Memo: kick-off, palletising robot for the hire fleet

Our customer rents brick-stacking cells to brickworks. Its present robots come back with worn joints and bent stops, because site crews change often and drive them hard. It wants a palletising robot arm on its own pedestal, to lift bricks from a conveyor and set them on kiln cars. We plan 200 a year.

What it has to do:
- Carry 500 kg, gripper included. Loads measure up to 1.2 × 1.0 m.
- Reach 2,900 mm from the slewing axis, in every direction round the pedestal.
- At 2,400 mm radius, bring the gripper flange from 700 to 3,000 mm above the floor.
- Slew and move its arm joints at 60°/s, and turn the load at 120°/s.
- Repeat within ±1 mm, and keep the load level within 0.5° while stacking.
- Run 15,000 hours before its gearing is overhauled.

What it meets:
- Grippers to ISO 9409-1-200-6-M16, which need 24 V signals and two 12 mm air lines at 6 bar.
- Eight M20 floor anchors, at the corners and mid-sides of a 1,030 × 980 mm rectangle.
- 400 V three-phase, from a control cabinet that another team supplies.

What it has to survive:
- Abrasive brick dust and damp.
- A run into the end of travel at full speed. The unit must be back at work within a shift, with no main part broken.
- A 300 N pull by hand on any outside fitting.

The customer's telehandler sets the mass limit: 3,500 kg without the cabinet. Units change sites several times a year, so power, signals and air must unplug at the robot.

Works cost should stay under €45,000 without the cabinet. Processes and suppliers are open.

**Design reasoning**

**What 500 kg at arm's length asks**

The load always hangs level and only turns about a vertical axis, so four driven axes do the job. A six-axis arm would carry two more drives near its end, and pay for them in mass and money. I take slewing (A1), a lower arm (A2), a forearm (A3) and a turning flange (A4).

I choose a 1,220 mm lower arm and a 1,460 mm forearm. The shoulder stands 420 mm ahead of the slewing axis, and the flange 265 mm ahead of the wrist. With the elbow opened to 145°, that reaches 3,240 mm.

The height targets bound the pedestal. On 1,500 mm, with the shoulder 800 mm above it, the flange at 2,400 mm radius travels from about 470 to 3,915 mm. A 500 mm pedestal would stop at 2,915 mm, too low. An 1,800 mm one would not come below 770 mm, too high. I stay at 1,500 mm, which also lets a fitter work under the deck.

**Keeping the bricks level without a fifth motor**

A wrist motor could level the load, but its mass would sit at the worst place. I use parallelograms instead. A lower rod runs from a 400 mm horn on the turret to a plate at the elbow, and an upper rod from there to the wrist, on 345 mm horns. The payload turns the wrist with 500 × 9.81 × 0.265 = 1.3 kN·m. With the forearm fully up, the upper rod lies only 14° off its horn, so the payload alone pulls 1.3 / (0.345 × sin 14°) = 15.6 kN. Tubes of 54 × 7 mm have 1,034 mm² and see 15 MPa, of the 355 at which their S355 yields.

A third parallelogram drives the forearm. The A3 motor stays at the shoulder and turns a 600 mm crank, and a push rod links this to the forearm's tail. With the elbow folded, the rod lies 20° off the crank. The peak drive torque of 22.5 kN·m then gives 22.5 / (0.6 × sin 19.8°) = 111 kN. A 63 × 8 mm tube has 1,382 mm² and sees 80 MPa. Buffers between the two arms stop the elbow before the rod and crank come into line.

**Drives**

A3 carries the payload on the forearm's length: 500 × 9.81 × 1.46 = 7.2 kN·m, and with the links I estimate 9.4. A 16 kW motor gives 51 N·m, and through a 241:1 cycloidal reducer at 80% that makes 9.8 kN·m. I rate the axis at 9.7. At 70°/s the motor turns 2,810 rpm, under its 3,000. A counterweight on the 600 mm tail would need 500 × 1,460 / 600 = 1,217 kg to balance the payload. That breaks the mass limit and loads A2, so A3 goes without.

A2 needs up to 12.6 kN·m by my estimate, more than the same drive gives. A larger drive would add another type of motor and reducer. I fit a gas cylinder that pulls 45 kN on ears 190 mm from the shoulder. With the arm level its lever is 185 mm, so it takes off 8.3 kN·m and leaves 4.3. A2 and A3 then share motor, reducer, pinion and adapter, which the cost aim favours.

A1 uses that motor too, through 142:22 gears and a hollow 37:1 reducer. Payload and links come to roughly 8,000 kg·m² at full reach, and the permitted peak of 12.25 kN·m brings them to 70°/s in 8,000 × 1.22 / 12,250 = 0.8 s. Its bearings are the tight point: I estimate 31.7 kN·m of tilt at 3,240 mm, against 34.3 for the class.

A4 has a 3 kW motor and a 129:1 reducer, for 9.5 × 129 × 0.8 = 980 N·m. A full load of bricks has about 100 kg·m², so it reaches 135°/s in a quarter of a second.

**Iron, plate and pipe**

At 200 a year, the turret, base, arms, crank, elbow plate and wrist are sand castings in ductile iron. Welded boxes would need many fitted plates and stress relief, and would still be machined. Both arms are hollow, 245 mm across. The lower arm's wall grows from 12 mm at the head to 20 at the root. The forearm's is 18 mm near the tail, where the push rod pulls beside the tube, and 12 further out.

The lower arm's hub needs support at both ends, or its reducer takes all the tilt. Its far end has a shaft in a toroidal roller bearing inside the crank. That bearing aligns itself and floats, so two reducers and a third bearing do not fight each other.

All nine linkage pivots run on paired taper rollers behind lip seals. A ground shim under each cap sets the preload, so the pivots add no play at the flange. A puller draws the pins for service.

The pedestal is welded from S235 plate and four 273 mm pipes. It needs its anchors: a tilt of 31.7 kN·m on some 35 kN of weight, payload included, puts the resultant 0.9 m out, well beyond the foot. Even without the payload's 500 × 9.81 × 3.24 = 15.9 kN·m, the other 15.8 on 30 kN puts it 0.53 m out, just past the plate's side. So the arm is locked in its folded zero pose, with the gripper off, before the anchors are loosened. There I estimate 500 kg·m about the slewing axis, which puts the weight 500 / 3,040 = 0.16 m out, well inside the foot.

**When a crew runs it into the end**

A fixed stop pin on A1 would cost about (45 + 50) / 366 rad, or 15° of travel, and leave a dead sector. I let the 45 mm pin topple 17.2° each way between two polyurethane pads, which gives ±180°. A full-speed overrun brings ½ × 8,000 × 1.22² = 6 kJ and bends the pin. Pin and pad are meant to be renewed, and the casting spared. A2 and A3 meet 100 mm polyurethane buffers on blocks that tie the turret's cheeks to its floor. Those between the arms are too small: a meeting pair has 59 cm³ of polyurethane, against 393 in a shoulder buffer that takes 2 kJ. A2 and A3 can both fold the elbow to 30° at full speed: they bring 2 kJ each, and the payload, swung by both, adds 500 × 1.22 × 1.46 × cos 30° × 1.22² = 1,150 J. So these buffers must be sized for over 5 kJ, which may cost elbow travel.

**Cables, dust and assembly**

Power, signals and air plug in at the rear of the base. The harness forms a 1,400 mm loop under the base's deck and climbs through the hollow A1 reducer in a steel tube of 108 mm bore. Half a turn twists it 180 / 1.4 = 129° per metre. It continues inside the arms, and crosses the elbow in a clamped conduit. Two air hoses go to the wrist, and a third purges the base of dust. On A2 and A3 a seal in the adapter runs on the pinion's hub, so the motor comes off with its pinion while the adapter stays on. The arm is locked first, as the brake leaves with the motor. Empty and level, it would even fly up: without the payload's 500 × 9.81 × 1.22 = 6.0 kN·m, it puts 12.6 − 6.0 = 6.6 on A2, against the balancer's 8.3. So in the zero pose a 25 mm ball-lock pin goes through each cheek, one into the lower arm and one into the crank, and holds them both ways. The balancer's lever is 132 mm there, so it puts at most 45 × 0.132 / 0.252 = 24 kN on the arm's pin, 18 mm out from the cheek: 24,000 × 18 / 1,534 = 282 MPa. A drive started against the pin by mistake brings 22.5 / 0.252 = 89 kN. That may bend the pin, but the arm's lug sees only 89,000 × 96 / 48,000 = 178 MPa. The crank's pin stands 29 mm out from its cheek. With the payload on, it would bear 9.4 / 0.252 = 37 kN, or 37,000 × 29 / 1,534 = 700 MPa. So load and gripper come off before a motor does, which leaves (9.4 − 7.2) / 0.252 = 8.7 kN, or 164 MPa. The pins have 160 mm of grip, to bring their heads clear of the reducers' bosses, and go in each unit's kit. If a motor dies in another pose, the arm has to be brought to zero with tackle and the brake released, which is still to be tried.

The base goes on the pedestal, then the turret with its reducer, screwed from below. Lower arm, balancer and crank are lowered between the cheeks as one. Both arm reducers slide in from outside, followed by adapters and motors. Forearm, rods and wrist follow, then the harness and covers. The balancer is charged last.

**Check against the brief**

- Payload 500 kg: to be tested. By estimate A3 uses 9.4 of 9.7 kN·m, and the A1 bearings 31.7 of 34.3. Both are figures at rest, and starts and stops add to them. The margins are thin, so the software must limit acceleration near full reach, and bar a full load beyond 3,240 mm.
- Reach: met, 3,240 mm against 2,900, through ±180°.
- Flange height at 2,400 mm: met, 470 to 3,915 mm, where 700 to 3,000 is asked.
- Speed: met, 70°/s on A1 to A3 for the 60 asked, and 135°/s on A4 for 120. A1's motor then turns 70 / 6 × 37 × 142 / 22 = 2,786 rpm and A4's 135 / 6 × 129 = 2,903, under their 3,000.
- Repeatability: to be tested.
- Level load: to be tested. I expect about 0.1° when stacking. At the corners of the joint ranges it may reach 1°, because the rods lie close to their horns. That is over the 0.5° allowed, so the software must bar stacking there.
- 15,000 hours: to be tested. An arm reducer rated 6,000 h at 15 rpm lasts 6,000 × 15 / 5 = 18,000 h at a stacking cycle's average of 5 rpm and the same 9 kN·m. The lives of the A1 and A4 gearing are still to be worked out, from their own average loads.
- Mass: met on paper. My budget is 2,700 kg, but the pieces summed come nearer 3,040, against 3,500 allowed, so the first unit gets weighed.
- Gripper face, anchors, 400 V and unplugging: met, with six M16 on a 200 mm circle, eight 24 mm holes on 1,030 × 980 mm, 400 V motors, and plugs and push-in unions at the base.
- Air and 24 V signals: met as far as a panel beside the wrist. The lines from there across A4 must come with the gripper, which the customer has yet to be asked.
- Dust and damp: to be tested.
- Full-speed overrun: not met at the elbow. Elsewhere to be tested, with a new pin and pad accepted on A1. The pin's axle is pressed in from inside the socket box, so the change within a shift has to be tried too. A4 has no end stop, and an overrun would wind up the gripper's lines: before release it needs a stop, or lines that bear this.
- 300 N pull: to be tested, on the plastic covers first.
- Cost: not costed. That has to be done before release, against the €45,000. The shared arm drives, the common main motor, the balancer and the sand castings serve it.

The model below still lacks the larger elbow buffers, and A4 a stop or lines that bear an overrun. These hold up its release: no unit goes to a brickworks without them.

design.py (build123d, millimetres) builds the pieces and their assembly, and ends with product, the parts list, where each made piece names the folder of its shop programs. Its other words: bodies: what moves as one, the first standing still; joins: how the copies of a body hold; joints: a tree, each at 0 in the pose drawn; stops: copies that meet at the end of a range; loops: pins that close a linkage; couples: gears, screws, belts and cables; followers: pushed along until they touch; order: each copy with the way it comes from, and how far; show: about six seconds of the product at work; stands: false if it is held, hung or bolted down; mounted: what a wall, door or bench holds; pushed: stays until it is moved on; carries: the load of its use; yearly: how many are made in a year; spec: the ratings, loads, sizes and flows of such a product; drives: what moves each axis; tools: tool points with their payload; harnesses: wires and cables with their ends, holds and runs, cut to length. Part 1 of 5:

FILE: design.py
"""Four-axis brick-stacking robot, 500 kg, on a four-column pedestal.

Links are drawn in side view: x forward or along the link, y up, z along the pivots toward the crank's side.
"""

import math
from collections import defaultdict
from contextlib import contextmanager
from functools import cache
from types import SimpleNamespace as Sizes

from build123d import *


def polar(radius, angle, about=(0, 0)):
    return (about[0] + radius * math.cos(math.radians(angle)), about[1] + radius * math.sin(math.radians(angle)))


def around(circle, count, z=0, start=0):
    """Evenly spaced places on a bolt circle."""
    return [Pos(*polar(circle / 2, start + 360 * k / count), z) for k in range(count)]


def corners(length, width, z=0):
    return [Pos(i * length / 2, j * width / 2, z) for i, j in ((-1, -1), (1, -1), (1, 1), (-1, 1))]


def on(frame, pattern):
    return [frame * place for place in pattern]


FLIP = Rot(180, 0, 0)
UPRIGHT = Rot(-90, 0, 0)  # in a side view: z points up
ALONG_X = Rot(0, 90, 0)
CUT = Mode.SUBTRACT

# ---- Shop standards
DRAFT = 1.2  # degrees, on all castings
STOCK = 4  # left on cast faces that are machined
LEAD_IN = 1  # chamfer on seats, spigots and shaft ends
EDGE_BREAK = 0.5  # chamfer on cut edges that a hand meets
SLIP, SNUG, BEARING_SEAT = 0.04, 0.02, 0.02  # taken off a shaft that slides in (f7); off a spigot or journal that centres (g6); added under a ring that turns (k6)
CUP_SEAT = 0.04  # taken off the bore round an outer ring (P7)
PILOT_PLAY = 0.02  # added to the large pilots (H7), which are circled, gauged and recut to size in place of a boring head
PITCH = {3: 0.5, 4: 0.7, 5: 0.8, 6: 1, 8: 1.25, 10: 1.5, 12: 1.75, 16: 2, 20: 2.5}
CLEARANCE = {3: 3.4, 4: 4.5, 5: 5.5, 6: 6.6, 8: 9, 10: 11, 12: 13.5, 16: 17.5, 20: 22}
HEAD = {3: 5.5, 4: 7, 5: 8.5, 6: 10, 8: 13, 10: 16, 12: 18, 16: 24, 20: 30}  # ISO 4762
HEX_KEY = {3: 2.5, 4: 3, 5: 4, 6: 5, 8: 6, 10: 8, 12: 10, 16: 14, 20: 17}
BRACKET_BEND = 2  # inner radius in thicknesses, as S355 plate needs
TOOLING_HOLE = 9  # holds a casting on the machine table
DOWEL = Sizes(d=12, length=30, reamed=17, drilled=18)
DIAMOND = Sizes(land=3.5, across=9.5)  # a pilot centres each reducer, so the pin that clocks it is relieved along the radius
GREASE_PORTS = ((6, 1, 9), (16, 1.5, 16))  # size, pitch and depth of the threads
PLUG_SEAT = 26  # faced for the seal under each plug
PIPE_PLUG = 10  # length of the flush plug in an outlet
GREASE_WAY = 10  # through the output flange of each reducer, so that fresh grease has to cross its discs and bearings
ZERO_HOLE = Sizes(d=8, depth=15)  # H7: a gauge pin drops through a pair of them when the axis stands at zero
LOCK_HOLE = Sizes(d=25, boss=36)  # H7, on A2 and A3: takes the gauge pin, and the ball-lock pin that holds the axis for a move or a change of motor
SUNK_HEAD = {12: 26.88, 16: 33.6}  # ISO 10642
EARTH = Sizes(boss=(24, 22), screw=(6, 12), lug=2)  # a toothed ring lug on each casting that has 400 V wires in it and no motor to earth it

# ---- Axes
PEDESTAL_HEIGHT = 1500
SHOULDER_AT = (420, 800)
ARM_LENGTH, ARM_ANGLE = 1220, 124.5
FOREARM_LENGTH, FOREARM_ANGLE = 1460, 1
CRANK_PIN = polar(600, 169.3)  # from the shoulder, and the tail's pin from the elbow
REAR_HORN = polar(400, 152)  # of the turret, and of the elbow plate
FRONT_HORN = polar(345, 45)  # of the elbow plate, and of the wrist
FLANGE_OFFSET, FLANGE_DROP = 265, 263
PUSH_PLANE, LEVEL_PLANE = 170, -187  # middle planes of the rods
# Each range is the axis's whole travel. The elbow turns by A2 + A3, until the buffers of the two arms meet: that keeps the parallelogram off its dead points
RANGES = {"A1": (-180, 180), "A2": (-10, 134), "A3": (-106, 30), "A4": (-270, 270), "elbow": (-26, 104)}
OVERRUN = 0.5  # degrees past each end of A2 and A3, where their buffers are met; A1 meets its stop at 1
# N m rated, N m peak, degrees a second. At 70 degrees a second an arm motor turns 2810 rpm and gives 51 N m without end:
# 51 x 241 x 0.8 = 9830 N m, and 13500 when slow. The peak takes 117 N m. The reducers limit A1 and the peaks, and the motor limits A4.
RATINGS = {"A1": (4900, 12250, 70), "A2": (9700, 22500, 70), "A3": (9700, 22500, 70), "A4": (980, 2900, 135)}
# With the links, the payload asks up to 9.4 kN m of A3, and 16 kN m to reach full speed in half a second; of A2 up to 12.6 kN m, of which the
# balancer bears two thirds. A stacking cycle averages 9 kN m at 5 rpm, at which an arm reducer (9 kN m at 15 rpm for 6000 h) lasts 18000 h.
PAYLOAD = 500

# ---- Pedestal
PLATE = Sizes(length=1080, width=1030, corner=15)
FLOOR_PLATE = Sizes(thick=25, window=(420, 700), anchor_hole=24, vent=TOOLING_HOLE)
TOP_PLATE = Sizes(thick=48, raw=50, window=600)
BOTTOM_COVER = Sizes(d=660, thick=4, screws=around(632, 8, start=22.5), drain=6)  # keeps the harness in the base
CABLE_TRAY = Sizes(d=594, height=54, wall=3, draft=4, corner=16, screws=around(50, 2))  # lines the window and the cover, for the A1 loop to glide on
COLUMN = Sizes(d=273, wall=7, pitch=(750, 700), length=PEDESTAL_HEIGHT - FLOOR_PLATE.thick - TOP_PLATE.thick)
BRACE = Sizes(d=76, wall=5, height=420, vent=5)
ANCHORS = [Pos(515 * i, 490 * j) for i in (-1, 0, 1) for j in (-1, 0, 1) if i or j]
FILTER_BRACKET = Sizes(length=135, width=50, thick=6, height=900, holes=[Pos(105, -14), Pos(105, 14)])

# ---- Base
FOOT = Sizes(length=815, width=800, top=38, relief=13, pad=222, seat=36, spot=40)
BELL = Sizes(foot_r=345, neck_r=281, knee=140, top=215, deck=180, wall=18, bore=130, land_r=334)
SOCKET_BOX = Sizes(rear=-580, front=-312, width=400, top=285, wall=14, window=(320, 190), middle=148, tunnel=250, tunnel_top=185, brow=(-462, 8))
FOOT_SCREWS = corners(720, 560, FOOT.seat) + corners(560, 720, FOOT.seat)
FOOT_DOWELS, FOOT_TOOLING = corners(720, 720)[::2], corners(260, 750, FOOT.top) + corners(760, 260, FOOT.top)[1:3]
SOCKET_FACE = Pos(SOCKET_BOX.rear, 0, SOCKET_BOX.middle) * Plane(origin=(0, 0, 0), x_dir=(0, -1, 0), z_dir=(-1, 0, 0)).location
SOCKET_SCREWS = [Pos(x, y) for x in (-178, 178) for y in (-112, -30, 52)] + [Pos(x, -112) for x in (-89, 0, 89)] + [Pos(x, 112) for x in (-178, -89, 0)]
BOXED_SCREW = Pos(135, 112)  # of the socket plate, inside the battery box
BOX_SIDE = Pos(0, -SOCKET_BOX.width / 2, FOOT.relief) * Rot(90 - DRAFT, 0, 0)
SIDE_COVER = Sizes(length=84, width=112, thick=3, at=BOX_SIDE * Pos(-418, 188), screws=corners(58, 84), port=44)
RATING_PLATE = Sizes(length=70, width=90, thick=3, at=BOX_SIDE * Pos(-510, 182), screws=[Pos(0, -35), Pos(0, 35)])
# The A1 stop pin topples from one pad of its pocket to the other, so that the turret gets half a turn each way
# A1's peak torque bends it with 370 MPa, of the 750 that it bears. The pads take a slow overrun. One at full speed and reach, 6.2 kJ, bends the pin
# 23 degrees on into the flare of the pocket, at 13.7 kN m; pin and pad are then renewed. The axle bears 150 kN in that, or 240 MPa in double shear.
STOP_PIN = Sizes(d=45, x=-366, pivot=150, reach=208, heel=26, lean=17.2, hole=20.3, axle=(20, 100), axle_seat=19.97, pocket=47, heel_room=38, flare=132, drain=20)
STOP_PAD = Sizes(length=80, thick=25, start=42)
STOP_PLANE = Pos(STOP_PIN.x, 0, STOP_PIN.pivot) * Plane.YZ.location
A1_ZERO = Sizes(at=(-360, -160), boss=32, top=490)
TIE_BAR, TIE_FINGER = 16, 56  # cast bars, each with a finger that the harness is tied to
BASE_EARTH = Pos(-428, 70, 225) * Rot(0, -90, 0)
BASE_CLAMP = Pos(-238, 0, 110) * FLIP  # a boss under the deck, for the fixed end of the A1 loop
HARNESS_CLAMP = Sizes(bore=38, length=36, width=92, height=60, screws=[Pos(0, -33), Pos(0, 33)])
SITE_EARTH = Pos(0, 372, FOOT.top)  # for the bonding strap of the works
DECK_RING = (376, 304)  # faced for the heads of the carrier's screws

# ---- Cycloidal reducers; z runs from the output face toward the motor
# Outer sizes and bolt circles are those of the class, and not one supplier's
A1_GEAR = Sizes(name="A1 reducer", bought="hollow cycloidal reducer, RV-500C class, 37 to 1, with centre gear",
                carrier_r=200, bore_r=66, length=113, discs=(38, 85), ball=8, pins=48, pin_circle=214, pin_r=6, throw=2.5,
                module=2, sun=84, planet=63, face=16, crank_r=16, pillar_circle=150, pillar_width=64,
                body_d=480, body=(13, 131), rim_d=580, rim=(13, 119), rim_circle=548, rim_screws=18, rim_screw=16, rim_start=4, head_seat=83,
                output=around(340, 18, start=10), output_screw=16, dowel=Rot(0, 0, 60) * Pos(130, 0), grease=(135, 100), kg=(66, 40, 2.4, 8, 1.2))
ARM_GEAR = Sizes(name="Arm reducer", bought="cycloidal reducer, RV-900N class, 241 to 1",
                 carrier_r=160, bore_r=24, length=165, discs=(50, 120), ball=8, pins=60, pin_circle=177, pin_r=4.5, throw=1.8,
                 module=2, sun=18, planet=72, face=20, crank_r=18, pillar_circle=132, pillar_width=36,
                 body_d=384, body=(10, 155), rim_d=440, rim=(110, 145), rim_circle=412, rim_screws=24, rim_screw=12, rim_start=0, head_seat=133,
                 output=[Pos(*polar(132, group + step)) for group in (60, 180, 300) for step in (-18, -6, 6, 18)], output_screw=16,
                 dowel=Rot(0, 0, 60) * Pos(102, 0),  # between two spur gears, where an anvil reaches the carrier's back
                 grease=(132, 120), spigot=(100, 10), kg=(34, 64, 2.6, 16, 4.5))
A4_GEAR = Sizes(name="A4 reducer", bought="cycloidal reducer, RV-160E class, 129 to 1",
                carrier_r=100, bore_r=16, length=90, discs=(26, 64), ball=5, pins=40, pin_circle=110, pin_r=4, throw=1.5,
                module=1.25, sun=20, planet=64, face=12, crank_r=11, pillar_circle=76, pillar_width=30,
                body_d=240, body=(4, 81), rim_d=290, rim=(49, 69), rim_circle=266, rim_screws=12, rim_screw=12, rim_start=15,
                output=[Pos(*polar(76, group + step)) for group in (60, 180, 300) for step in (-16, 16)], output_screw=12,
                dowel=Pos(82, 0), grease=(82, 120), kg=(7, 11, 0.7, 2.6, 0.7))
OUTPUT_THREAD = 32
O_RING = Sizes(cord=3, groove=(4, 2.5))
CARRIER_RING, SPIGOT_RING = 297, 227  # bores of the O-rings in the faces of the carriers; on the arms they lie each side of the screws

# ---- Servo motors; z runs from the flange's face to the encoder
MAIN_MOTOR = Sizes(name="Main motor", bought="AC servo motor 16 kW 400 V, 51 N m at 3000 rpm and 28 A, 70 N m at rest, 175 N m peak, 220 flange, with shaft seal, brake and absolute encoder",
                   square=220, flange=22, length=315, cap=(116, 50), pilot=(200, 5), circle=235, screw=(12, 40), shaft=(42, 80), end_screw=(10, 60),
                   key=(12, 8, 45), key_depth=5, bearing=(45, 85, 19), stack=(186, 112), rooms=(26, 214, 240, 300),
                   sockets=((-24, 235), (24, 288)), plugs=("M40", "M23"), socket_block=(110, 45, 140), socket_height=62, kg=(17, 24, 15, 5.5, 0.5))
WRIST_MOTOR = Sizes(name="Wrist motor", bought="AC servo motor 3 kW 400 V, 9.5 N m at 3000 rpm, 130 flange, with shaft seal, brake and absolute encoder",
                    square=130, flange=12, length=185, cap=(80, 35), pilot=(110, 4), circle=145, screw=(8, 25), shaft=(24, 50), end_screw=(6, 40),
                    key=(8, 7, 22), key_depth=4, bearing=(25, 52, 15), stack=(112, 66), rooms=(22, 118, 140, 175),
                    sockets=((-18, 160), (18, 160)), plugs=("M23", "M23"), socket_block=(70, 6, 140), socket_height=24, kg=(3.2, 4.2, 2.6, 1.2, 0.3))
SHAFT_THREAD, KEY_START, KEY_RELIEF = 30, 11, 4
ANGLE_SOCKETS = {"M23": Sizes(d=27, reach=30), "M40": Sizes(d=40, reach=38)}
A1_PINION = Sizes(motor=MAIN_MOTOR, module=3, teeth=22, face=34, neck=(56, 42), floor=44, hub=60, length=101)
ARM_PINION = Sizes(motor=MAIN_MOTOR, module=2, teeth=18, face=24, neck=(30, 44), floor=50, hub=60, length=107)
A4_PINION = Sizes(motor=WRIST_MOTOR, module=1.25, teeth=20, face=14, neck=(21, 26), floor=32, hub=40, length=66)
BACKLASH = 0.12
CENTRE_GEAR = Sizes(teeth=142, low=139, high=169, bore=126, foot_bearing=(140, 175, 18), bearing=(120, 150, 16))  # stands on a 6828 in the carrier; a 6824 steadies it
A1_FACE = 207  # the A1 carrier's seat in the base
CABLE_TUBE = Sizes(d=120, bore=108, length=222, flange=(164, 8), screws=around(144, 4, start=45), groove=(-14, -10))
TUBE_RING = CABLE_TUBE.d - 2 * O_RING.groove[1]
ADAPTER = Sizes(flange=(220, 176), step=(186, 210), nose=(162, 295), room=(170, 195), inner=(146, 258), seal=(60, 80, 8), pocket=(88, 272), pad=(240, 285),
                bevel=STOCK + 1)  # cast on the flange, which so has no sharp edge when it is faced
ADAPTER_PORTS = [Pos(0, 140, ADAPTER.pad[1]), Pos(0, -140, ADAPTER.pad[1] - 1.5)]  # first fill, and the outlet; fresh grease goes in on the far side of the reducer
JACKING_HOLES = around(ARM_GEAR.rim_circle, 2, ADAPTER.flange[1], 97.5)
LIFTING_EYE = Sizes(at=295, r=78, hole=72, thick=20, root=190, half_width=91)
CABLE_HOOP = Sizes(width=45, thick=3, leg=185, holes=(12, 32), at=168, foot=113, tie=(16, 52))

# ---- Turret
TURRET = Sizes(foot=326, foot_r=292, flare=(332, 674), flare_to=(128, 777), rear_r=432, front=500, rim=518, floor=402, gutter=376, wall=22,
               inside=255, pocket=301, outside=325, boss=360, boss_r=245, gear_room=(232, 380), pinion_room=(42, 341), horn_r=75, haunch=(370, 515))
A1_MOTOR_ANGLE, A1_MOTOR_SEAT = 134, 468  # the pinion lies midway between two case screws
A1_MOTOR_AT = polar(A1_PINION.module * (A1_PINION.teeth + CENTRE_GEAR.teeth) / 2, A1_MOTOR_ANGLE)
CHEEK_HOLE = Sizes(at=(114, 513), d=80)
CHEEK_CLIP = (120, 642)
P_CLIP = Sizes(d=28, outside=36, band=15, tab=28, thick=3)
CLIP_SCREW = (CHEEK_CLIP[0] + P_CLIP.tab, CHEEK_CLIP[1])
TURRET_DRAINS = [(-215, -215), (296, 95), (296, -95)]  # in plan
TURRET_PORTS = [Pos(-40, -170, TURRET.floor), Pos(150, 120, TURRET.floor - 1.5)]  # grease in, and the vent; the outlet is in the base
CHEEK_TOOLING = [TURRET.haunch, (20, 500)]
CHEEK_REST = Sizes(size=(50, 30), at=1043)  # the turret lies on these while its foot is milled
BOX_POST = Sizes(at=(-352, 150), size=(96, 56), top=520, screws=[Pos(-28, -8), Pos(28, -8)])
FLOOR_BAR = (215, 440)
DOG = Sizes(front=386, low=327, width=50)  # meets the A1 stop pin
A2_ZERO, A3_ZERO = polar(252, 200), polar(252, 172)  # from the shoulder

# ---- End stops of A2 and A3: buffers on blocks that tie each cheek to the floor of the tub
# Links, payload and rotor bring 2 kJ at full speed. A buffer takes that in 22 mm, or 4.2 to 5.4 degrees, with 180 kN at the end; the linkage is free
# that far. The reducer feels only the rotor's share of the blow, 44% or 18 to 24 kN m, of the 31 that its output screws hold.
END_BUFFER = Sizes(buffer=(100, 50), stud=(16, 25))
# From the shoulder to the middle of each buffer's face, with x toward the link; at the first end of the range, and at the second
END_STOPS = {"A2": (Rot(0, 0, 172) * Pos(0, 280, -102), Rot(0, 0, 55) * Pos(0, -245, -198)),
             "A3": (Rot(0, 0, 6) * Pos(-83, -232, 190), Rot(0, 0, 121.5) * Pos(-34, 300, 190))}
STOP_BLOCK = Sizes(half=53, edge=6, seat=46, rib=26)

# ---- The lower arm's second bearing: a shaft on its hub runs in a sealed toroidal roller bearing in the crank, which aligns itself and floats within
# It bears 28 to 50 kN with 500 kg, and 65 kN in a swing at full reach. The two cheeks so share the arm's load, with 40 MPa at most, and lean under
# 1 mrad. The main bearings of A2 are tilted with 2 to 5.2 kN m at rest and 6.4 in a lift, and those of A3 with 4, of the 12.7 that they bear.
HUB_BEARING = Sizes(bore=75, od=115, width=40, at=186, rollers=26, roller=(10, 28), relief=(108, 3))
HUB_SHAFT = Sizes(flange=(180, 16), spigot=(100, 20), shoulder=94, screws=around(150, 8, start=22.5))
KEEPER = Sizes(d=160, thick=4, screws=around(142, 6, start=30))

# ---- Balancer: pinned in without pressure, and charged afterwards
BALANCER = Sizes(rear=(-345, 582), ear=polar(190, 106), d=115, barrel=(92, 520), cap=(119, 24), rod=45, eye_r=45, eye_width=56, gap=32, lug=62, lug_r=78, ear_r=50, stroke=(-48, 232))
BALANCER_PIN = Sizes(d=40, flange=(78, 8), screws=around(60, 3, start=90), cross_hole=4, grease_at=55)

# ---- Pivots: a pair of taper roller bearings back to back, sealed and greased, on a flanged pin that slides through both
SMALL = Sizes(name="30210", bore=50, od=90, width=21.75, cone=20, cup=17, rollers=20, land=70, seal=10, shoulder=80, screw=12, grams=(170, 360, 55))
LARGE = Sizes(name="30216", bore=80, od=140, width=28.25, cone=26, cup=22, rollers=20, land=100, seal=12, shoulder=126, screw=16, grams=(500, 1100, 150))
SEAT_DEPTH = {SMALL.name: 34, LARGE.name: 42}
EYE_HALF, BOSS_HALF, SIDE_GAP, LUG = 38, 80, 4, 30
LUG_IN, LUG_OUT = EYE_HALF + SIDE_GAP, EYE_HALF + SIDE_GAP + LUG
FORK_IN = BOSS_HALF + SIDE_GAP
PIN_FLANGE = Sizes(d=110, thick=10, screws=around(90, 4, start=45))
ELBOW_FLANGE = Sizes(d=150, thick=15, sunk=9, screws=around(126, 6))
# In a fork the cap is a sleeve in the second lug, and the pin runs on inside it past the middle of that lug
SHORT_CAP = Sizes(name="Short cap", length=16.25, socket=9, screw=35, sunk=False)
LONG_CAP = Sizes(name="Long cap", length=46.25, socket=36, screw=35, sunk=True)
ELBOW_CAP = Sizes(name="Elbow cap", length=63.75, socket=51, screw=40, sunk=True)
CAP_THREAD = 32
SHIM = 2  # ground to suit its pivot, 1.9 to 2.7: it sets the preload, and takes the screw's pull off the bearings
ROD_EYE = Sizes(r=60, shank=125, socket=20, float=1, vent=4)  # 7 mm fillet welds; the rod is stress-relieved, and then both eyes are bored
PUSH_ROD, LEVEL_ROD = Sizes(d=63, wall=8, shank=84), Sizes(d=54, wall=7, shank=72)

# ---- Arms
ARM_R, ARM_WALL = 122.5, 12
# The neck lies off the axis, to pass the lower rod; the harness comes in by a window between two angles; the tube's wall swells to its root
ARM_HUB = Sizes(r=130, half=132, room=(108, 97), neck_at=(0, -38), neck_r=82, flange_r=156, flange=(220, 250), window=(142, 270), root=(20, 1000))
ARM_HEAD = Sizes(start=965, half_width=141, half=130, r=120, throat=150)
ARM_SLOT = Sizes(at=851, size=(112, 52), pad_at=865, pad=(236, 128), clamp=942)
PAD = 128  # height of the pads on both tubes
HAND_HOLE = Sizes(size=(140, 100), pad=(196, 146), floor=16, wall=9, tapped=21, cover=(186, 136), thick=3, screws=corners(160, 112))
ARM_HAND_HOLE, ARM_BAR = 460, (430, 24)
ARM_HOLE_FRAME = Sizes(wall=18, tapped=15)  # the lower arm's hand hole has a stouter frame, tapped blind, as each swing of A1 twists it
ARM_EARTH = Pos(ARM_BAR[0], 32, 8) * FLIP
ARM_TOOLING = [(ARM_LENGTH - 88, 30), (ARM_LENGTH - 88, -30), (300, 0)]
CRANK = Sizes(hub_r=172, rise=33, end_r=108, back=138, plate=210, rim=20, boss_r=85)
CRANK_TOOLING = [(-300, 45), polar(168, 75)]
TUBE = Pos(-425, 302) * Rot(0, 0, -10.2)  # the forearm's tube, from the middle of the tail barrel
FOREARM = Sizes(collar=(1770, 1815), collar_r=132, barrel_r=128, tail_r=76, lug_r=108, nose_r=65, channel=(-104, -40, 38), saddle=(190, 690, 16), saddle_r=125.5)
TAIL_WALL = Sizes(barrel=20, tube=18, taper=110)  # the push rod pulls beside the tube, whose wall is thicker from the tail to the end of the saddle
FOREARM_PAD = TUBE * Rot(-30, 0, 0)
FOREARM_SLOT = Sizes(at=(843, 64), size=(112, 46), pad_at=825, pad=(250, 124), clamp=752)
FOREARM_HAND_HOLES, FOREARM_BAR = (0, 1330), (1308, 20)
FOREARM_EARTH = TUBE * Pos(FOREARM_BAR) * Pos(-19, 0, -96) * FLIP
FOREARM_TOOLING = [(-78, 72), (FOREARM_LENGTH - 76, 22)]
FOREARM_DRAIN = TUBE * Pos(1690, 0) * Rot(60, 0, 0) * Pos(0, 0, ARM_R)
STOP = Sizes(d=60, buffer=(50, 15), stud=(10, 20))
ARM_STOPS = [Pos(polar(r, a, (ARM_LENGTH, 0))) * Rot(0, 0, way) * ALONG_X * Pos(0, 0, -STOP.buffer[1]) for r, a, way in ((395, 206, -79.5), (363, 143.5, 92.5))]
FOREARM_STOPS = [Pos(polar(r, a)) * Rot(0, 0, way) * ALONG_X * Pos(0, 0, -STOP.buffer[1]) for r, a, way in ((395, -4.5, -110), (363, 163, 292))]
CONDUIT_CLAMP = Sizes(bore=52, length=36, width=112, height=80, screws=[Pos(0, -42), Pos(0, 42)])
HOOD = Sizes(flange=(164, 100), length=146, width=66, height=72, roof=56, toe=18, wall=3, screws=on(Pos(76, 0), corners(124, 84)))  # shuts each slot, bedded on sealant
ELBOW_PLATE = Sizes(r=125, horn_r=62, hub_r=58, rim=16, recess=14, rib=(20, 36))  # the rib round its back keeps the overhung pins square
PLATE_TOOLING = [(-255, 152), (168, 166), (0, -92)]

# ---- Wrist
WRIST = Sizes(ear_r=68, r=155, rim=-12, tray=-85, foot=-146, foot_r=152, motor_seat=-42, motor_pad=(136, 136, 24), gear_room=(102, -104), horn_r=62, wall=16)
WRIST_REST = 150  # a flat that the housing lies on while it is milled
WRIST_PORTS = [Pos(FLANGE_OFFSET + x, -112, z) * FLIP for x, z in ((-16, -154), (8, -151))]  # grease in, and the vent; the outlet is under the reducer
A4_ZERO = UPRIGHT * Pos(385, 122, -130) * FLIP  # for the pin of a gauge that sits on the pilot and dowel of the tool flange
WRIST_LEDGE = Sizes(at=(301, -126), size=(100, 52), top=-17, screws=[Pos(-30, 9), Pos(30, 9)])  # in plan
WRIST_CLIP = UPRIGHT * Pos(154, -21, WRIST.tray) * Rot(0, 0, 240)
WRIST_TOOLING, WRIST_DRAINS = [(240, 130), (335, 35), (235, 35)], [(382, 100), (118, 62), (118, -62)]
A4_FACE = WRIST.foot - A4_GEAR.rim[1]
TOOL_FLANGE = Sizes(d=250, rim=37, neck=216, height=FLANGE_DROP + A4_FACE, lip=3, pilot=(125, 8), holes=around(200, 6, start=30), dowel=Pos(-100, 0), plug_hole=20)  # ISO 9409-1-200-6-M16

# ---- Boxes and fittings
SOCKET_PLATE = Sizes(length=380, width=254, thick=4, wing=(20, 190, 229), lip=56)
HEAVY_SOCKET = Sizes(flange=(140, 43), body=(120, 43, 29), cutout=(108, 35), screws=corners(130, 32), places=[Pos(-76, -56), Pos(76, -56)])  # size 24B
# X1: a module for each motor (three 40 A and four 10 A pins), one for their earths (four 40 A pins), a blank, and the frame's own earth contact
MODULE = Sizes(pitch=14.6, motors=(-2.5, -1.5, 0.5, 1.5), earths=-0.5, large=[(-3, y) for y in (-10, 0, 10)], small=[(4, y) for y in (-10.5, -3.5, 3.5, 10.5)])
POWER_PINS = ([(Pos(k * MODULE.pitch + x, y), d) for k in MODULE.motors for row, d in ((MODULE.large, 4), (MODULE.small, 1.6)) for x, y in row]
              + [(Pos(MODULE.earths * MODULE.pitch, y), 4) for _, y in MODULE.small] + [(Pos(49, 0), 4)])
SIGNAL_PINS = [(Pos(5.5 * (column - 7.5), 6 * (row - 1.5)), 2.5) for column in range(16) for row in range(4)]
BULKHEAD = Sizes(d=20, nut=24, reach=22, hose=12, places=[Pos(-20, 42), Pos(20, -8), Pos(120, 4)])
BATTERY_BOX = Sizes(length=160, width=144, depth=100, thick=2, at=Pos(105, 142), screws=on(Pos(0, 25), corners(124, 36)), lid_screw=0, lead=(-20, -56), grommet=(16, 12, 19))
BATTERY = Sizes(size=(76, 70, 38), at=Pos(0, 20), screws=[Pos(-46, 20), Pos(46, 20)])
TERMINAL_BOX = Sizes(length=184, width=344, depth=80, thick=2, screws=corners(140, 290), lid_screw=-55, entry=(135, 36), grommet=(35, P_CLIP.d, 42))
TERMINAL_BOX_AT, BOX_BRACKET = (-408, 780), Sizes(thick=8, back=185, margin=14)
LID_DEPTH, LID_PLAY, CLINCH_HOLE = 24, 0.7, 5.4
GASKET = Sizes(thick=3, squeezed=2, width=12)  # closed-cell foam
THICK_GASKET = Sizes(thick=6, squeezed=4)  # on faces that are left as cast
BOARD = Sizes(length=100, width=130, thick=1.6, at=Pos(-20, -50), posts=corners(88, 118), post=(4.2, 10))
WRIST_BOX = Sizes(length=372, width=124, depth=125, wall=3, edge=14, at=Pos(158, 205) * Rot(0, 0, 8.5), back=137, thick=6, tab=(90, 20), screw_height=20, notch=(66, 16))
TOOL_TERMINALS = Sizes(size=(56, 36, 26), at=Pos(240, 235), screws=[Pos(-35, 0), Pos(35, 0)])
AIR_ELBOWS = [Pos(186, 118), Pos(216, 118)]
TUBE_LID = Sizes(thick=4, hole=70)
ENTRY_FRAME = Sizes(size=86, height=17, bore=46, screws=corners(66, 66))  # grips the harness and shuts the cable tube


# ======== Features
def belt(*circles):
    """The outline of a belt laid anticlockwise round circles (x, y, r); a negative r is a hollow."""
    spans = []
    for (x0, y0, r0), (x1, y1, r1) in zip(circles, circles[1:] + circles[:1]):
        side = math.degrees(math.atan2(y1 - y0, x1 - x0) - math.acos((r0 - r1) / math.hypot(x1 - x0, y1 - y0)))
        spans.append((polar(r0, side, (x0, y0)), polar(r1, side, (x1, y1)), side))
    with BuildSketch() as outline:
        with BuildLine():
            for (start, end, side), following in zip(spans, spans[1:] + spans[:1]):
                Line(start, end)
                TangentArc(end, following[0], tangent=polar(1, side + 90))
        make_face()
    return outline.sketch


def oblong(length, width, r, at=(0, 0)):
    with BuildSketch() as outline:
        with Locations(at):
            RectangleRounded(length, width, r)
    return outline.sketch


def disc(r, at=(0, 0)):
    with BuildSketch() as outline:
        with Locations(at):
            Circle(r)
    return outline.sketch


def prism(outline, z0, z1, edge=0, taper=0):
    """An outline drawn from z0 to z1, with the edge at z1 rounded."""
    with BuildPart() as block:
        extrude(outline, amount=abs(z1 - z0), dir=(0, 0, 1), taper=taper)
        if edge:
            fillet(block.faces().sort_by(Axis.Z)[-1].edges(), edge)
        if z1 < z0:
            mirror(about=Plane.XY, mode=Mode.REPLACE)
    return Pos(0, 0, z0) * block.part


def drafted(outline, low, high, edge=0, parting=0):
    """A cast body that narrows both ways from its parting."""
    with BuildPart() as block:
        add([prism(outline, parting, z, edge, DRAFT) for z in (low, high) if z != parting])
    return block.part


def draft_over(height):
    return height * math.tan(math.radians(DRAFT))


def turned(*profile):
    """A body of revolution about z through (r, z), or (r, z, corner radius)."""
    with BuildPart() as body:
        with BuildSketch(Plane.XZ) as section:
            Polygon(*[point[:2] for point in profile], align=None)
            for r, z, radius in (point for point in profile if len(point) == 3):
                fillet(section.vertices().sort_by_distance((r, z, 0))[0], radius)
        revolve(axis=Axis.Z)
    return body.part


def rod(d, z0, z1, bore=0):
    return turned((bore / 2, z0), (d / 2, z0), (d / 2, z1), (bore / 2, z1))


def cut_at(places, tool):
    with Locations(*places):
        add(tool, mode=CUT)


def drill_point(d):
    return d / 2 / math.tan(math.radians(59))


def drill(places, d, depth):
    """Holes from each place down its z."""
    cut_at(places, turned((0, 1), (d / 2, 1), (d / 2, -depth), (0, -depth - drill_point(d))))


def tap_drill(d, depth, pitch=None):
    """Size and depth of the hole under a thread."""
    pitch = pitch or PITCH[d]
    return round(d - pitch + 0.01, 1), depth + 3 * pitch


def tap(places, d, depth, pitch=None):
    core, deep = tap_drill(d, depth, pitch)
    cut_at(places, turned((0, 1), (d / 2, 1), (d / 2, -depth), (core / 2, -depth), (core / 2, -deep), (0, -deep - drill_point(core))))


def dowel_holes(places):
    drill(places, DOWEL.d - 0.3, DOWEL.drilled)
    cut_at(places, rod(DOWEL.d, -DOWEL.reamed, 1))


def grease_ports(places, depth):
    """M6 for the nipple and M16 x 1.5 for the plug, drilled through to the grease."""
    for place, (d, pitch, thread) in zip(places, GREASE_PORTS):
        tap([place], d, thread, pitch)
        drill([place], d - pitch, depth)
    spot_face(places[1:], PLUG_SEAT)


def nipple_holes(places, depth):
    d, pitch, thread = GREASE_PORTS[0]
    tap(places, d, thread, pitch)
    drill(places, d - pitch, depth)


def radial(r, angle, z=0):
    """A place on a round face, looking outward."""
    return Rot(0, 0, angle) * Pos(r, 0, z) * ALONG_X


def seat(places, d, depth):
    """Bored seats with a lead-in."""
    cut_at(places, turned((0, 0), (d / 2 + LEAD_IN, 0), (d / 2, -LEAD_IN), (d / 2, -depth), (0, -depth)))


def pilot(places, d, depth):
    seat(places, d + PILOT_PLAY, depth)


def spot_face(places, d, height=STOCK + 4):
    cut_at(places, rod(d, 0, height))


def rim_of(piece, place):
    """The edges round the flat face that lies at a place."""
    level = [face for face in piece.faces().filter_by(Plane(place)) if abs(Plane(place).to_local_coords(face.center()).Z) < 0.01]
    return min(level, key=lambda face: face.distance_to(place.position)).outer_wire().edges()


@cache
def gear_outline(module, teeth):
    """Involute teeth, 20 degrees, with a tooth on +x."""
    pitch_r = module * teeth / 2
    base, root, tip = pitch_r * math.cos(math.radians(20)), pitch_r - 1.25 * module, pitch_r + module

    def involute(r):
        return math.tan(math.acos(base / r)) - math.acos(base / r)

    def half(r):
        return math.degrees((math.pi * module / 2 - BACKLASH) / 2 / pitch_r + involute(pitch_r) - involute(max(r, base)))

    radii = [max(root, base) + (tip - max(root, base)) * share for share in (0, 0.15, 0.4, 0.7, 1)]
    edges = []
    for k in range(teeth):
        middle, step = 360 * k / teeth, 360 / teeth
        for side in (-1, 1):
            edges.append(Edge.make_spline([Vector(polar(r, middle + side * half(r))) for r in radii]))
            if root < base:
                edges.append(Edge.make_line(polar(root, middle + side * half(root)), polar(base, middle + side * half(root))))
        edges.append(Edge.make_three_point_arc(*(polar(tip, middle + side * half(tip)) for side in (-1, 0, 1))))
        edges.append(Edge.make_three_point_arc(*(polar(root, middle + a) for a in (half(root), step / 2, step - half(root)))))
    return Face(Wire(edges))


# ======== Castings: the skin as cast, the room that the cores leave, then the machining
def tie_bar(half):
    """A bar across a hollow, along z, with its finger along x."""
    with BuildPart() as bar:
        add([rod(TIE_BAR + 4, -half, half), ALONG_X * turned((0, 0), (TIE_BAR / 2, 0), (TIE_BAR / 2, TIE_FINGER, 5), (0, TIE_FINGER))])
    return bar.part


def earth_boss():
    d, high = EARTH.boss
    return turned((0, -high), (d / 2, -high, 3), (d / 2 - 1, 0, 2), (0, 0))


def base_skin():
    box = SOCKET_BOX
    with BuildPart() as skin:
        add(drafted(oblong(FOOT.length, FOOT.width, 25), FOOT.relief, FOOT.top, 4, FOOT.relief))
        with Locations(*corners(FOOT.length - FOOT.pad - 4, FOOT.width - FOOT.pad - 4)):
            add(drafted(oblong(FOOT.pad, FOOT.pad, 24), -STOCK, FOOT.relief, parting=FOOT.relief))
        add(turned((0, FOOT.top - 2), (BELL.foot_r, FOOT.top - 2), (BELL.foot_r - 6, 62, 25), (BELL.neck_r + 2, BELL.knee, 60),
                   (BELL.neck_r, BELL.top + STOCK), (0, BELL.top + STOCK)))
        add(drafted(disc(BELL.land_r), -STOCK, FOOT.relief, parting=FOOT.relief))  # shuts the bell against the top plate
        rear = box.rear - 40
        add(drafted(oblong(box.front - rear, box.width, 25, ((box.front + rear) / 2, 0)), FOOT.relief, box.top, 10, FOOT.relief))
        add(prism(oblong(box.brow[0] - rear, box.width - 20, 12, ((box.brow[0] + rear) / 2, 0)), box.top - 8, box.top + box.brow[1], 4, DRAFT))
        add(drafted(oblong(200, box.tunnel, 25, (-280, 0)), FOOT.relief, box.tunnel_top, 15, FOOT.relief))
        with Locations(SOCKET_FACE):
            Box(500, 400, 100, align=(Align.CENTER, Align.CENTER, Align.MIN), mode=CUT)
    return skin.part


def base_room():
    box, floor = SOCKET_BOX, FOOT.relief + SOCKET_BOX.wall
    with BuildPart() as room:
        add(turned((0, -60), (308, -60), (310, FOOT.relief), (309, 62, 20), (BELL.neck_r - BELL.wall, BELL.knee - 8, 60), (BELL.neck_r - BELL.wall - 2, BELL.deck - STOCK, 15),
                   (BELL.bore / 2 + 1, BELL.deck - STOCK), (BELL.bore / 2 - 1, 260), (0, 260)))
        front, rear = box.front - box.wall - 4, box.rear + 22
        add(drafted(oblong(front - rear, box.width - 2 * box.wall, 14, ((front + rear) / 2, 0)), floor, box.top - box.wall, 6, floor))
        add(drafted(oblong(220, box.tunnel - 2 * box.wall, 14, (-290, 0)), floor, box.tunnel_top - box.wall, 6, floor))
        add(SOCKET_FACE * prism(oblong(*box.window, 20), -30, 10))
        add([BASE_EARTH * earth_boss(), BASE_CLAMP * prism(oblong(HARNESS_CLAMP.length + 2, HARNESS_CLAMP.width + 2, 10), -72, 0, 3)], mode=CUT)
        half = STOP_PIN.axle[1] / 2
        add(STOP_PLANE * prism(belt((0, 0, STOP_PIN.heel_room + 12), (STOP_PIN.flare, 116, 16), (-STOP_PIN.flare, 116, 16)), -half, half), mode=CUT)
        add(STOP_DRAIN * rod(STOP_PIN.drain + 20, -box.width / 2, 0), mode=CUT)
        add(prism(disc(A1_ZERO.boss / 2, A1_ZERO.at), box.top, box.top - 2 * box.wall, 5), mode=CUT)
    return room.part


def pad_place(side):
    """The middle of the face that the pin leans on."""
    return STOP_PLANE * Rot(0, 90 - 90 * side, 0) * Rot(0, 0, -STOP_PIN.lean) * Pos(STOP_PIN.d / 2, STOP_PAD.start + STOP_PAD.length / 2)


def stop_pocket():
    """Open at the top, with a ledge and a wall for each pad."""
    p, pad, top = STOP_PIN, STOP_PAD, SOCKET_BOX.top - STOP_PIN.pivot
    back = p.d / 2 + pad.thick
    nest = [tuple(Vector(at).rotate(Axis.Z, -p.lean))[:2] for at in ((p.d / 2 + 10, 0), (p.d / 2 + 10, pad.start), (back, pad.start), (back, pad.start + pad.length))]
    side = nest + [(p.flare, top - 6), (p.flare, top + 10)]
    with BuildPart() as pocket:
        with BuildSketch():
            Polygon(*side, *[(-y, z) for y, z in side[::-1]], align=None)
            Circle(p.heel_room)
        extrude(amount=p.pocket / 2, both=True)
    return STOP_PLANE * pocket.part


BASE_DECK = Pos(0, 0, BELL.deck) * FLIP
BASE_SEAT = Pos(0, 0, A1_FACE)
TUBE_SEAL = (CABLE_TUBE.d, 150, 12)
BASE_OUTLET = radial(BELL.neck_r + 1, A1_GEAR.grease[1], 194)  # the old grease of A1 leaves here
OUTLET_DEPTH, OUTLET_DROP = BELL.neck_r + 4 - A1_GEAR.grease[0], BASE_SEAT * Pos(polar(*A1_GEAR.grease))
STOP_AXLE = STOP_PLANE * Pos(0, 0, -STOP_PIN.axle[1] / 2) * FLIP
STOP_DRAIN = Pos(STOP_PIN.x, SOCKET_BOX.width / 2, STOP_PIN.pivot - STOP_PIN.heel_room + 8) * UPRIGHT  # lets grit and water out of the pocket
BASE_ZERO = Pos(*A1_ZERO.at, SOCKET_BOX.top)


def make_base():
    with BuildPart() as base:
        add(base_skin())
        add([base_room(), stop_pocket()], mode=CUT)
        spot_face([FLIP], 1300)
        spot_face([Pos(0, 0, BELL.top)], 2 * BELL.neck_r + 10)
        add(BASE_DECK * rod(DECK_RING[0], 0, STOCK + 1, DECK_RING[1]), mode=CUT)
        pilot([Pos(0, 0, BELL.top)], 2 * A1_GEAR.carrier_r, BELL.top - A1_FACE)
        seat([BASE_SEAT], TUBE_SEAL[1], TUBE_SEAL[2] + 1)
        drill(on(BASE_SEAT, A1_GEAR.output), CLEARANCE[16], A1_FACE - BELL.deck + 1)
        dowel_holes([BASE_SEAT * A1_GEAR.dowel])
        spot_face(FOOT_SCREWS, FOOT.spot)
        drill(FOOT_SCREWS, CLEARANCE[20], FOOT.top)
        drill(on(Pos(0, 0, FOOT.top), FOOT_DOWELS), DOWEL.d, FOOT.top + 1)
        drill(FOOT_TOOLING, TOOLING_HOLE, FOOT.top + 1)
        tap(on(SOCKET_FACE, SOCKET_SCREWS + [BOXED_SCREW]), 6, 14)
        tap(on(SIDE_COVER.at, SIDE_COVER.screws), 6, 18)
        drill([SIDE_COVER.at], SIDE_COVER.port, 18)
        tap(on(RATING_PLATE.at, RATING_PLATE.screws), 4, 8)
        drill([STOP_AXLE], STOP_PIN.axle_seat, STOP_PIN.axle[1] + 1)
        drill([STOP_DRAIN], STOP_PIN.drain, SOCKET_BOX.width / 2)
        tap(on(BASE_CLAMP, HARNESS_CLAMP.screws), 8, 16)
        drill([BASE_ZERO], ZERO_HOLE.d, ZERO_HOLE.depth)
        d, pitch, thread = GREASE_PORTS[1]
        tap([BASE_OUTLET], d, thread, pitch)
        drill([BASE_OUTLET], d - pitch, OUTLET_DEPTH)
        drill([OUTLET_DROP], GREASE_WAY, 10)
        tap([SITE_EARTH], 10, 18)
        tap([BASE_EARTH], *EARTH.screw)
    return base.part


def cheek_outline(side, inset=0):
    """The turret in side view: side 1 carries the crank's drive, side -1 the lower arm's and the levelling horn."""
    t = TURRET
    horn = (SHOULDER_AT[0] + REAR_HORN[0], SHOULDER_AT[1] + REAR_HORN[1])
    back = [(-185, t.rim + 30, -30)] if side > 0 else [(*horn, t.horn_r), (-62, t.rim + 40, -40)]
    circles = [(-500, 250, 40), (t.front - 40, 250, 40), (*SHOULDER_AT, t.boss_r + 6), *back, (-500, t.rim - 40, 40)]
    return belt(*[(x, y, r - inset) for x, y, r in circles])


def turret_tub(wall=0):
    """The flare from the round foot: a cone that leans forward, cut off round at the rear."""
    t = TURRET
    (low, high), (lean, r) = t.flare, t.flare_to
    with BuildPart() as tub:
        with BuildSketch(Plane.XY.offset(low + 1.2 * wall)):
            Circle(t.foot_r)
        with BuildSketch(Plane.XY.offset(high + 1.2 * wall)):
            with Locations((lean, 0)):
                Circle(r)
        loft(ruled=True)
        add(Pos(lean, 0) * rod(2 * r, high + 1.2 * wall, 1150))
        add(prism(belt((0, 0, t.rear_r - wall), (500, 0, t.rear_r - wall)), t.gutter if wall else 300, 1200), mode=Mode.INTERSECT)
    return UPRIGHT * tub.part


TURRET_HORN = Pos(SHOULDER_AT) * Pos(REAR_HORN)
A1_MOTOR_FACE = Pos(*A1_MOTOR_AT, A1_MOTOR_SEAT)


BUFFER_SEATS = {axis: [Pos(SHOULDER_AT) * stop * Pos(-END_BUFFER.buffer[1], 0) for stop in stops] for axis, stops in END_STOPS.items()}
TURRET_BUFFERS = [place * ALONG_X for places in BUFFER_SEATS.values() for place in places]


def seat_corners(place, behind=STOP_BLOCK.edge):
    """Two corners of a block, between which its side is a buffer's seat."""
    b = STOP_BLOCK
    return [(*tuple((place * Pos(-behind, side * (b.half - 3))).position)[:2], b.edge) for side in (-1, 1)]


def stop_blocks():
    t, b = TURRET, STOP_BLOCK
    (back, forward), (down, up) = BUFFER_SEATS["A2"], BUFFER_SEATS["A3"]
    middle, gusset = back.position.Z, forward.position.Z + 40
    with BuildPart() as blocks:
        add(prism(belt(*seat_corners(back), (424, 410, b.edge), (470, 410, b.edge), (470, 560, b.edge)), -t.inside - 4, middle + b.half, 4))
        add(prism(belt((460, 554, b.edge), (460, 410, b.edge), (560, 470, b.edge), (578, 536, b.edge)), middle - b.rib, middle + b.rib))
        for place, cheek, side in ((forward, -t.inside - 4, 1), (down, t.pocket + 4, -1), (up, t.pocket + 4, -1)):
            add(prism(belt(*seat_corners(place), *seat_corners(place, b.seat - b.edge)[::-1]), cheek, place.position.Z + side * b.half, 4))
        add(prism(belt((584, 560, b.edge), (542, 624, b.edge), (455, 560, b.edge), (455, 450, b.edge), (548, 480, b.edge)), gusset - b.rib, gusset))
        add(prism(belt((188, 534, b.edge), (150, 370, b.edge), (345, 370, b.edge), (280, 572, b.edge)), up.position.Z - 46, up.position.Z - 46 + b.rib))
    return blocks.part


@cache
def turret_bosses():
    """What stands in the tub: motor seat, balancer fork, box post, zero boss, horn boss, stop blocks and tie bar."""
    t, b = TURRET, BALANCER
    with BuildPart() as bosses:
        add(UPRIGHT * prism(oblong(226, 226, 45, A1_MOTOR_AT), A1_MOTOR_SEAT + STOCK, A1_MOTOR_SEAT - 40, 6))
        add(UPRIGHT * Pos(A1_MOTOR_AT) * turned((0, t.gutter - 4), (60, t.gutter - 4), (108, A1_MOTOR_SEAT - 36), (0, A1_MOTOR_SEAT - 36)))
        add(UPRIGHT * prism(oblong(*BOX_POST.size, 14, BOX_POST.at), t.floor - 8, BOX_POST.top + STOCK))
        lug = belt((*b.rear, b.lug_r), (-400, 385, 15), (-280, 385, 15))
        add([prism(lug, b.gap, b.lug, 5), prism(lug, -b.gap, -b.lug - 2, 5)])
        add(UPRIGHT * prism(disc(A1_ZERO.boss / 2, A1_ZERO.at), t.floor, A1_ZERO.top, 3))
        add(stop_blocks())
        add(turret_tub(t.wall / 3), mode=Mode.INTERSECT)
        add(UPRIGHT * turned((0, t.gutter - 8), (t.gear_room[0] + 22, t.gutter - 8), (t.gear_room[0] + 18, t.floor, 14), (0, t.floor)))
        add(UPRIGHT * rod(CABLE_TUBE.flange[0] + 12, t.floor - 8, t.floor + 2 + STOCK))
        add(TURRET_HORN * rod(2 * t.horn_r - 24, -t.pocket - 4, LEVEL_PLANE - LUG_IN))
        add(Pos(FLOOR_BAR) * ALONG_X * rod(TIE_BAR, -30, 30))
        for x in (FLOOR_BAR[0] - 32, FLOOR_BAR[0] + 32):
            add(prism(belt((x, FLOOR_BAR[1], 9), (x, t.floor + 4, 14)), -10, 10))
    return bosses.part


def turret_skin():
    t = TURRET
    with BuildPart() as skin:
        add([prism(cheek_outline(side), 0, side * t.outside, 14, DRAFT) for side in (1, -1)])
        add(turret_tub(), mode=Mode.INTERSECT)
        add(UPRIGHT * rod(2 * t.foot_r, t.foot - STOCK, t.flare[0]))
        with Locations(Pos(SHOULDER_AT), Pos(SHOULDER_AT) * FLIP):
            add(turned((0, t.outside - 12), (t.boss_r - 8, t.outside - 12), (t.boss_r - 13, t.boss + STOCK), (0, t.boss + STOCK)))
        add(drafted(belt((310, DOG.low + 8, 8), (DOG.front - 12, DOG.low + 8, 8), (DOG.front + 14, 402, 8), (310, 390, 8)), -DOG.width / 2, DOG.width / 2, 4))
        add(turret_bosses())
        for x, side in ((SHOULDER_AT[0], 1), (SHOULDER_AT[0], -1), (TURRET_HORN.position.X, -1)):
            add(prism(oblong(*CHEEK_REST.size, 6, (x, CHEEK_REST.at)), side * t.inside, side * t.pocket, 4))
    return skin.part


def turret_room():
    t = TURRET
    with BuildPart() as room:
        for side in (1, -1):
            with BuildSketch(mode=Mode.PRIVATE) as pocket:
                add(cheek_outline(side, t.wall + 8))
                add(oblong(440, 240, 20, (-270, 420)) if side < 0 else oblong(290, 240, 20, (-345, 420)))
                add(belt((*SHOULDER_AT, t.boss_r - 12), (*t.haunch, -50), (420, 380, 20), (640, 380, 20)), mode=CUT)  # solid from the boss down to the tub
                x, y = A3_ZERO if side > 0 else A2_ZERO
                add(Pos(SHOULDER_AT) * belt((x, y, LOCK_HOLE.boss), (x + 10, y + 42, LOCK_HOLE.boss)), mode=CUT)  # and round the lock hole
            add(prism(pocket.sketch, side * (t.inside - 5), side * t.pocket))
        add(prism(belt((-480, 320, 20), (t.front - 22, 320, 20), (580, 531, -14), (700, 565, 20), (700, 1100, 20), (-480, 1100, 20)), -t.inside, t.inside))
        add(turret_tub(t.wall), mode=Mode.INTERSECT)
        add(turret_bosses(), mode=CUT)
        add(TURRET_HORN * cored_bore(SMALL.land, -t.outside - 30, LEVEL_PLANE, -t.inside))
        r = ARM_GEAR.body_d / 2
        with Locations(Pos(SHOULDER_AT), Pos(SHOULDER_AT) * FLIP):
            add(turned((0, t.inside - 10), (r + 4, t.inside - 10), (r + 3, t.boss - 48), (r - STOCK, t.boss - 42), (r - STOCK - 2, t.boss + 50), (0, t.boss + 50)))
    return room.part


def turret_gear_room():
    t = TURRET
    with BuildPart() as room:
        add(turned((0, t.foot - 20), (t.gear_room[0], t.foot - 20), (t.gear_room[0], t.gear_room[1], 5), (0, t.gear_room[1])))
        add(rod(CABLE_TUBE.d - 2 * STOCK, t.foot, t.floor + 20))
        add(Pos(A1_MOTOR_AT) * turned((0, t.pinion_room[1]), (t.pinion_room[0], t.pinion_room[1]), (t.pinion_room[0], t.floor), (80, t.floor + 16), (92, A1_MOTOR_SEAT + 12), (0, A1_MOTOR_SEAT + 12)))
    return UPRIGHT * room.part


def rim_pattern(gear, z=0):
    return around(gear.rim_circle, gear.rim_screws, z, gear.rim_start)


def motor_pattern(motor, z=0):
    return around(motor.circle, 4, z, 45)


TURRET_FOOT = UPRIGHT * Pos(0, 0, TURRET.foot) * FLIP

TURRET_FOOT_SCREWS = [UPRIGHT * place * FLIP for place in rim_pattern(A1_GEAR, TURRET.foot)]
TURRET_TUBE_SEAT = UPRIGHT * Pos(0, 0, TURRET.floor + 2)
TURRET_POST = UPRIGHT * Pos(*BOX_POST.at, BOX_POST.top)
TURRET_HORN_FACE = TURRET_HORN * Pos(0, 0, 2 - TURRET.outside) * FLIP
TURRET_FORK_FACE = Pos(*BALANCER.rear, -BALANCER.lug) * FLIP
TURRET_ZEROS = ((UPRIGHT * Pos(*A1_ZERO.at, A1_ZERO.top), ZERO_HOLE.d, 70), (Pos(SHOULDER_AT) * Pos(*A2_ZERO, -TURRET.outside) * FLIP, LOCK_HOLE.d, 72),
                (Pos(SHOULDER_AT) * Pos(*A3_ZERO, TURRET.outside), LOCK_HOLE.d, 72))


def both_sides(at, half):
    """Places on the two faces of a link, each looking outward."""
    return [Pos(*at, half), Pos(*at, -half) * FLIP]


def make_turret():
    t = TURRET
    with BuildPart() as turret:
        add(turret_skin())
        add([turret_room(), turret_gear_room()], mode=CUT)
        spot_face([TURRET_FOOT], 2 * t.foot_r + 10)
        pilot([TURRET_FOOT], A1_GEAR.body_d, 13)
        tap(TURRET_FOOT_SCREWS, 16, 28)
        spot_face([TURRET_TUBE_SEAT], CABLE_TUBE.flange[0] + 20)
        pilot([TURRET_TUBE_SEAT], CABLE_TUBE.d, 26)
        tap(on(TURRET_TUBE_SEAT, CABLE_TUBE.screws), 6, 14)
        motor = UPRIGHT * A1_MOTOR_FACE
        add(motor * prism(oblong(227, 227, 25), 0, STOCK + 1), mode=CUT)
        pilot([motor], MAIN_MOTOR.pilot[0], MAIN_MOTOR.pilot[1] + 1)
        tap(on(motor, motor_pattern(MAIN_MOTOR)), 12, 24)
        add(TURRET_POST * prism(oblong(BOX_POST.size[0] + 2, BOX_POST.size[1] + 2, 5), 0, STOCK + 1), mode=CUT)
        tap(on(TURRET_POST, BOX_POST.screws), 10, 22)
        grease_ports(on(UPRIGHT, TURRET_PORTS), 24)
        drill([UPRIGHT * Pos(*at, t.floor) for at in TURRET_DRAINS], TOOLING_HOLE, 85)
        for face in both_sides(SHOULDER_AT, t.boss):
            spot_face([face], 2 * t.boss_r)
            pilot([face], ARM_GEAR.body_d, 48)
            tap(on(face, rim_pattern(ARM_GEAR)), 12, 28)
        drill(both_sides(CHEEK_HOLE.at, t.outside), CHEEK_HOLE.d, 28)
        tap(both_sides(CLIP_SCREW, t.outside), 6, 27)
        drill([face for at in CHEEK_TOOLING for face in both_sides(at, t.outside)], TOOLING_HOLE, 30)
        spot_face([TURRET_HORN_FACE], PIN_FLANGE.d + 4)
        seat([TURRET_HORN_FACE], SMALL.land, 100)
        tap(on(TURRET_HORN_FACE, PIN_FLANGE.screws), 8, 18)
        spot_face([TURRET_FORK_FACE], BALANCER_PIN.flange[0] + 4)
        seat([TURRET_FORK_FACE], BALANCER_PIN.d, 2 * BALANCER.lug + 2)
        tap(on(TURRET_FORK_FACE, BALANCER_PIN.screws), 6, 15)
        tap(TURRET_BUFFERS, END_BUFFER.stud[0], END_BUFFER.stud[1] + 4)
        for place, d, depth in TURRET_ZEROS:
            drill([place], d, depth)
    return turret.part


def stop_posts(places, length):
    with Locations(*places):
        add(turned((0, -length), (STOP.d / 2 + 2, -length), (STOP.d / 2, 0, 2), (0, 0)))


# Where each link meets its end buffers, as seen from the link
ARM_ANVILS = [Rot(0, 0, end + side * OVERRUN - ARM_ANGLE) * stop for stop, end, side in zip(END_STOPS["A2"], RANGES["A2"], (-1, 1))]
CRANK_ANVILS = [Rot(0, 0, -end - side * OVERRUN - FOREARM_ANGLE) * stop for stop, end, side in zip(END_STOPS["A3"], RANGES["A3"], (-1, 1))]


def anvil(place, half, *circles):
    """A lug whose face lies on x = 0."""
    add(place * prism(belt(*circles), -half, half, 3))


def hand_hole_outline(inset=0):
    return oblong(HAND_HOLE.pad[0] + 6 - 2 * inset, HAND_HOLE.pad[1] + 6 - 2 * inset, 30 - inset)


def hand_hole_pad(frame):
    add(frame * drafted(hand_hole_outline(), -PAD - STOCK, 0))


def hand_hole(frame, wall=HAND_HOLE.wall):
    """The pad is cored out behind, so that it freezes with the tube."""
    add(frame * drafted(hand_hole_outline(wall), HAND_HOLE.floor - PAD, 0, ARM_WALL / 2))
    add(frame * drafted(oblong(HAND_HOLE.size[0] + 6, HAND_HOLE.size[1] + 6, 30), -PAD - 50, 0))


def hand_hole_face(frame):
    return frame * Pos(0, 0, -PAD) * FLIP


def machine_hand_hole(arm, frame, depth):
    add(hand_hole_face(frame) * prism(oblong(HAND_HOLE.pad[0] + 10, HAND_HOLE.pad[1] + 10, 10), 0, STOCK + 1), mode=CUT)
    chamfer(rim_of(arm, hand_hole_face(frame)), EDGE_BREAK)
    tap(on(hand_hole_face(frame), HAND_HOLE.screws), 6, depth)
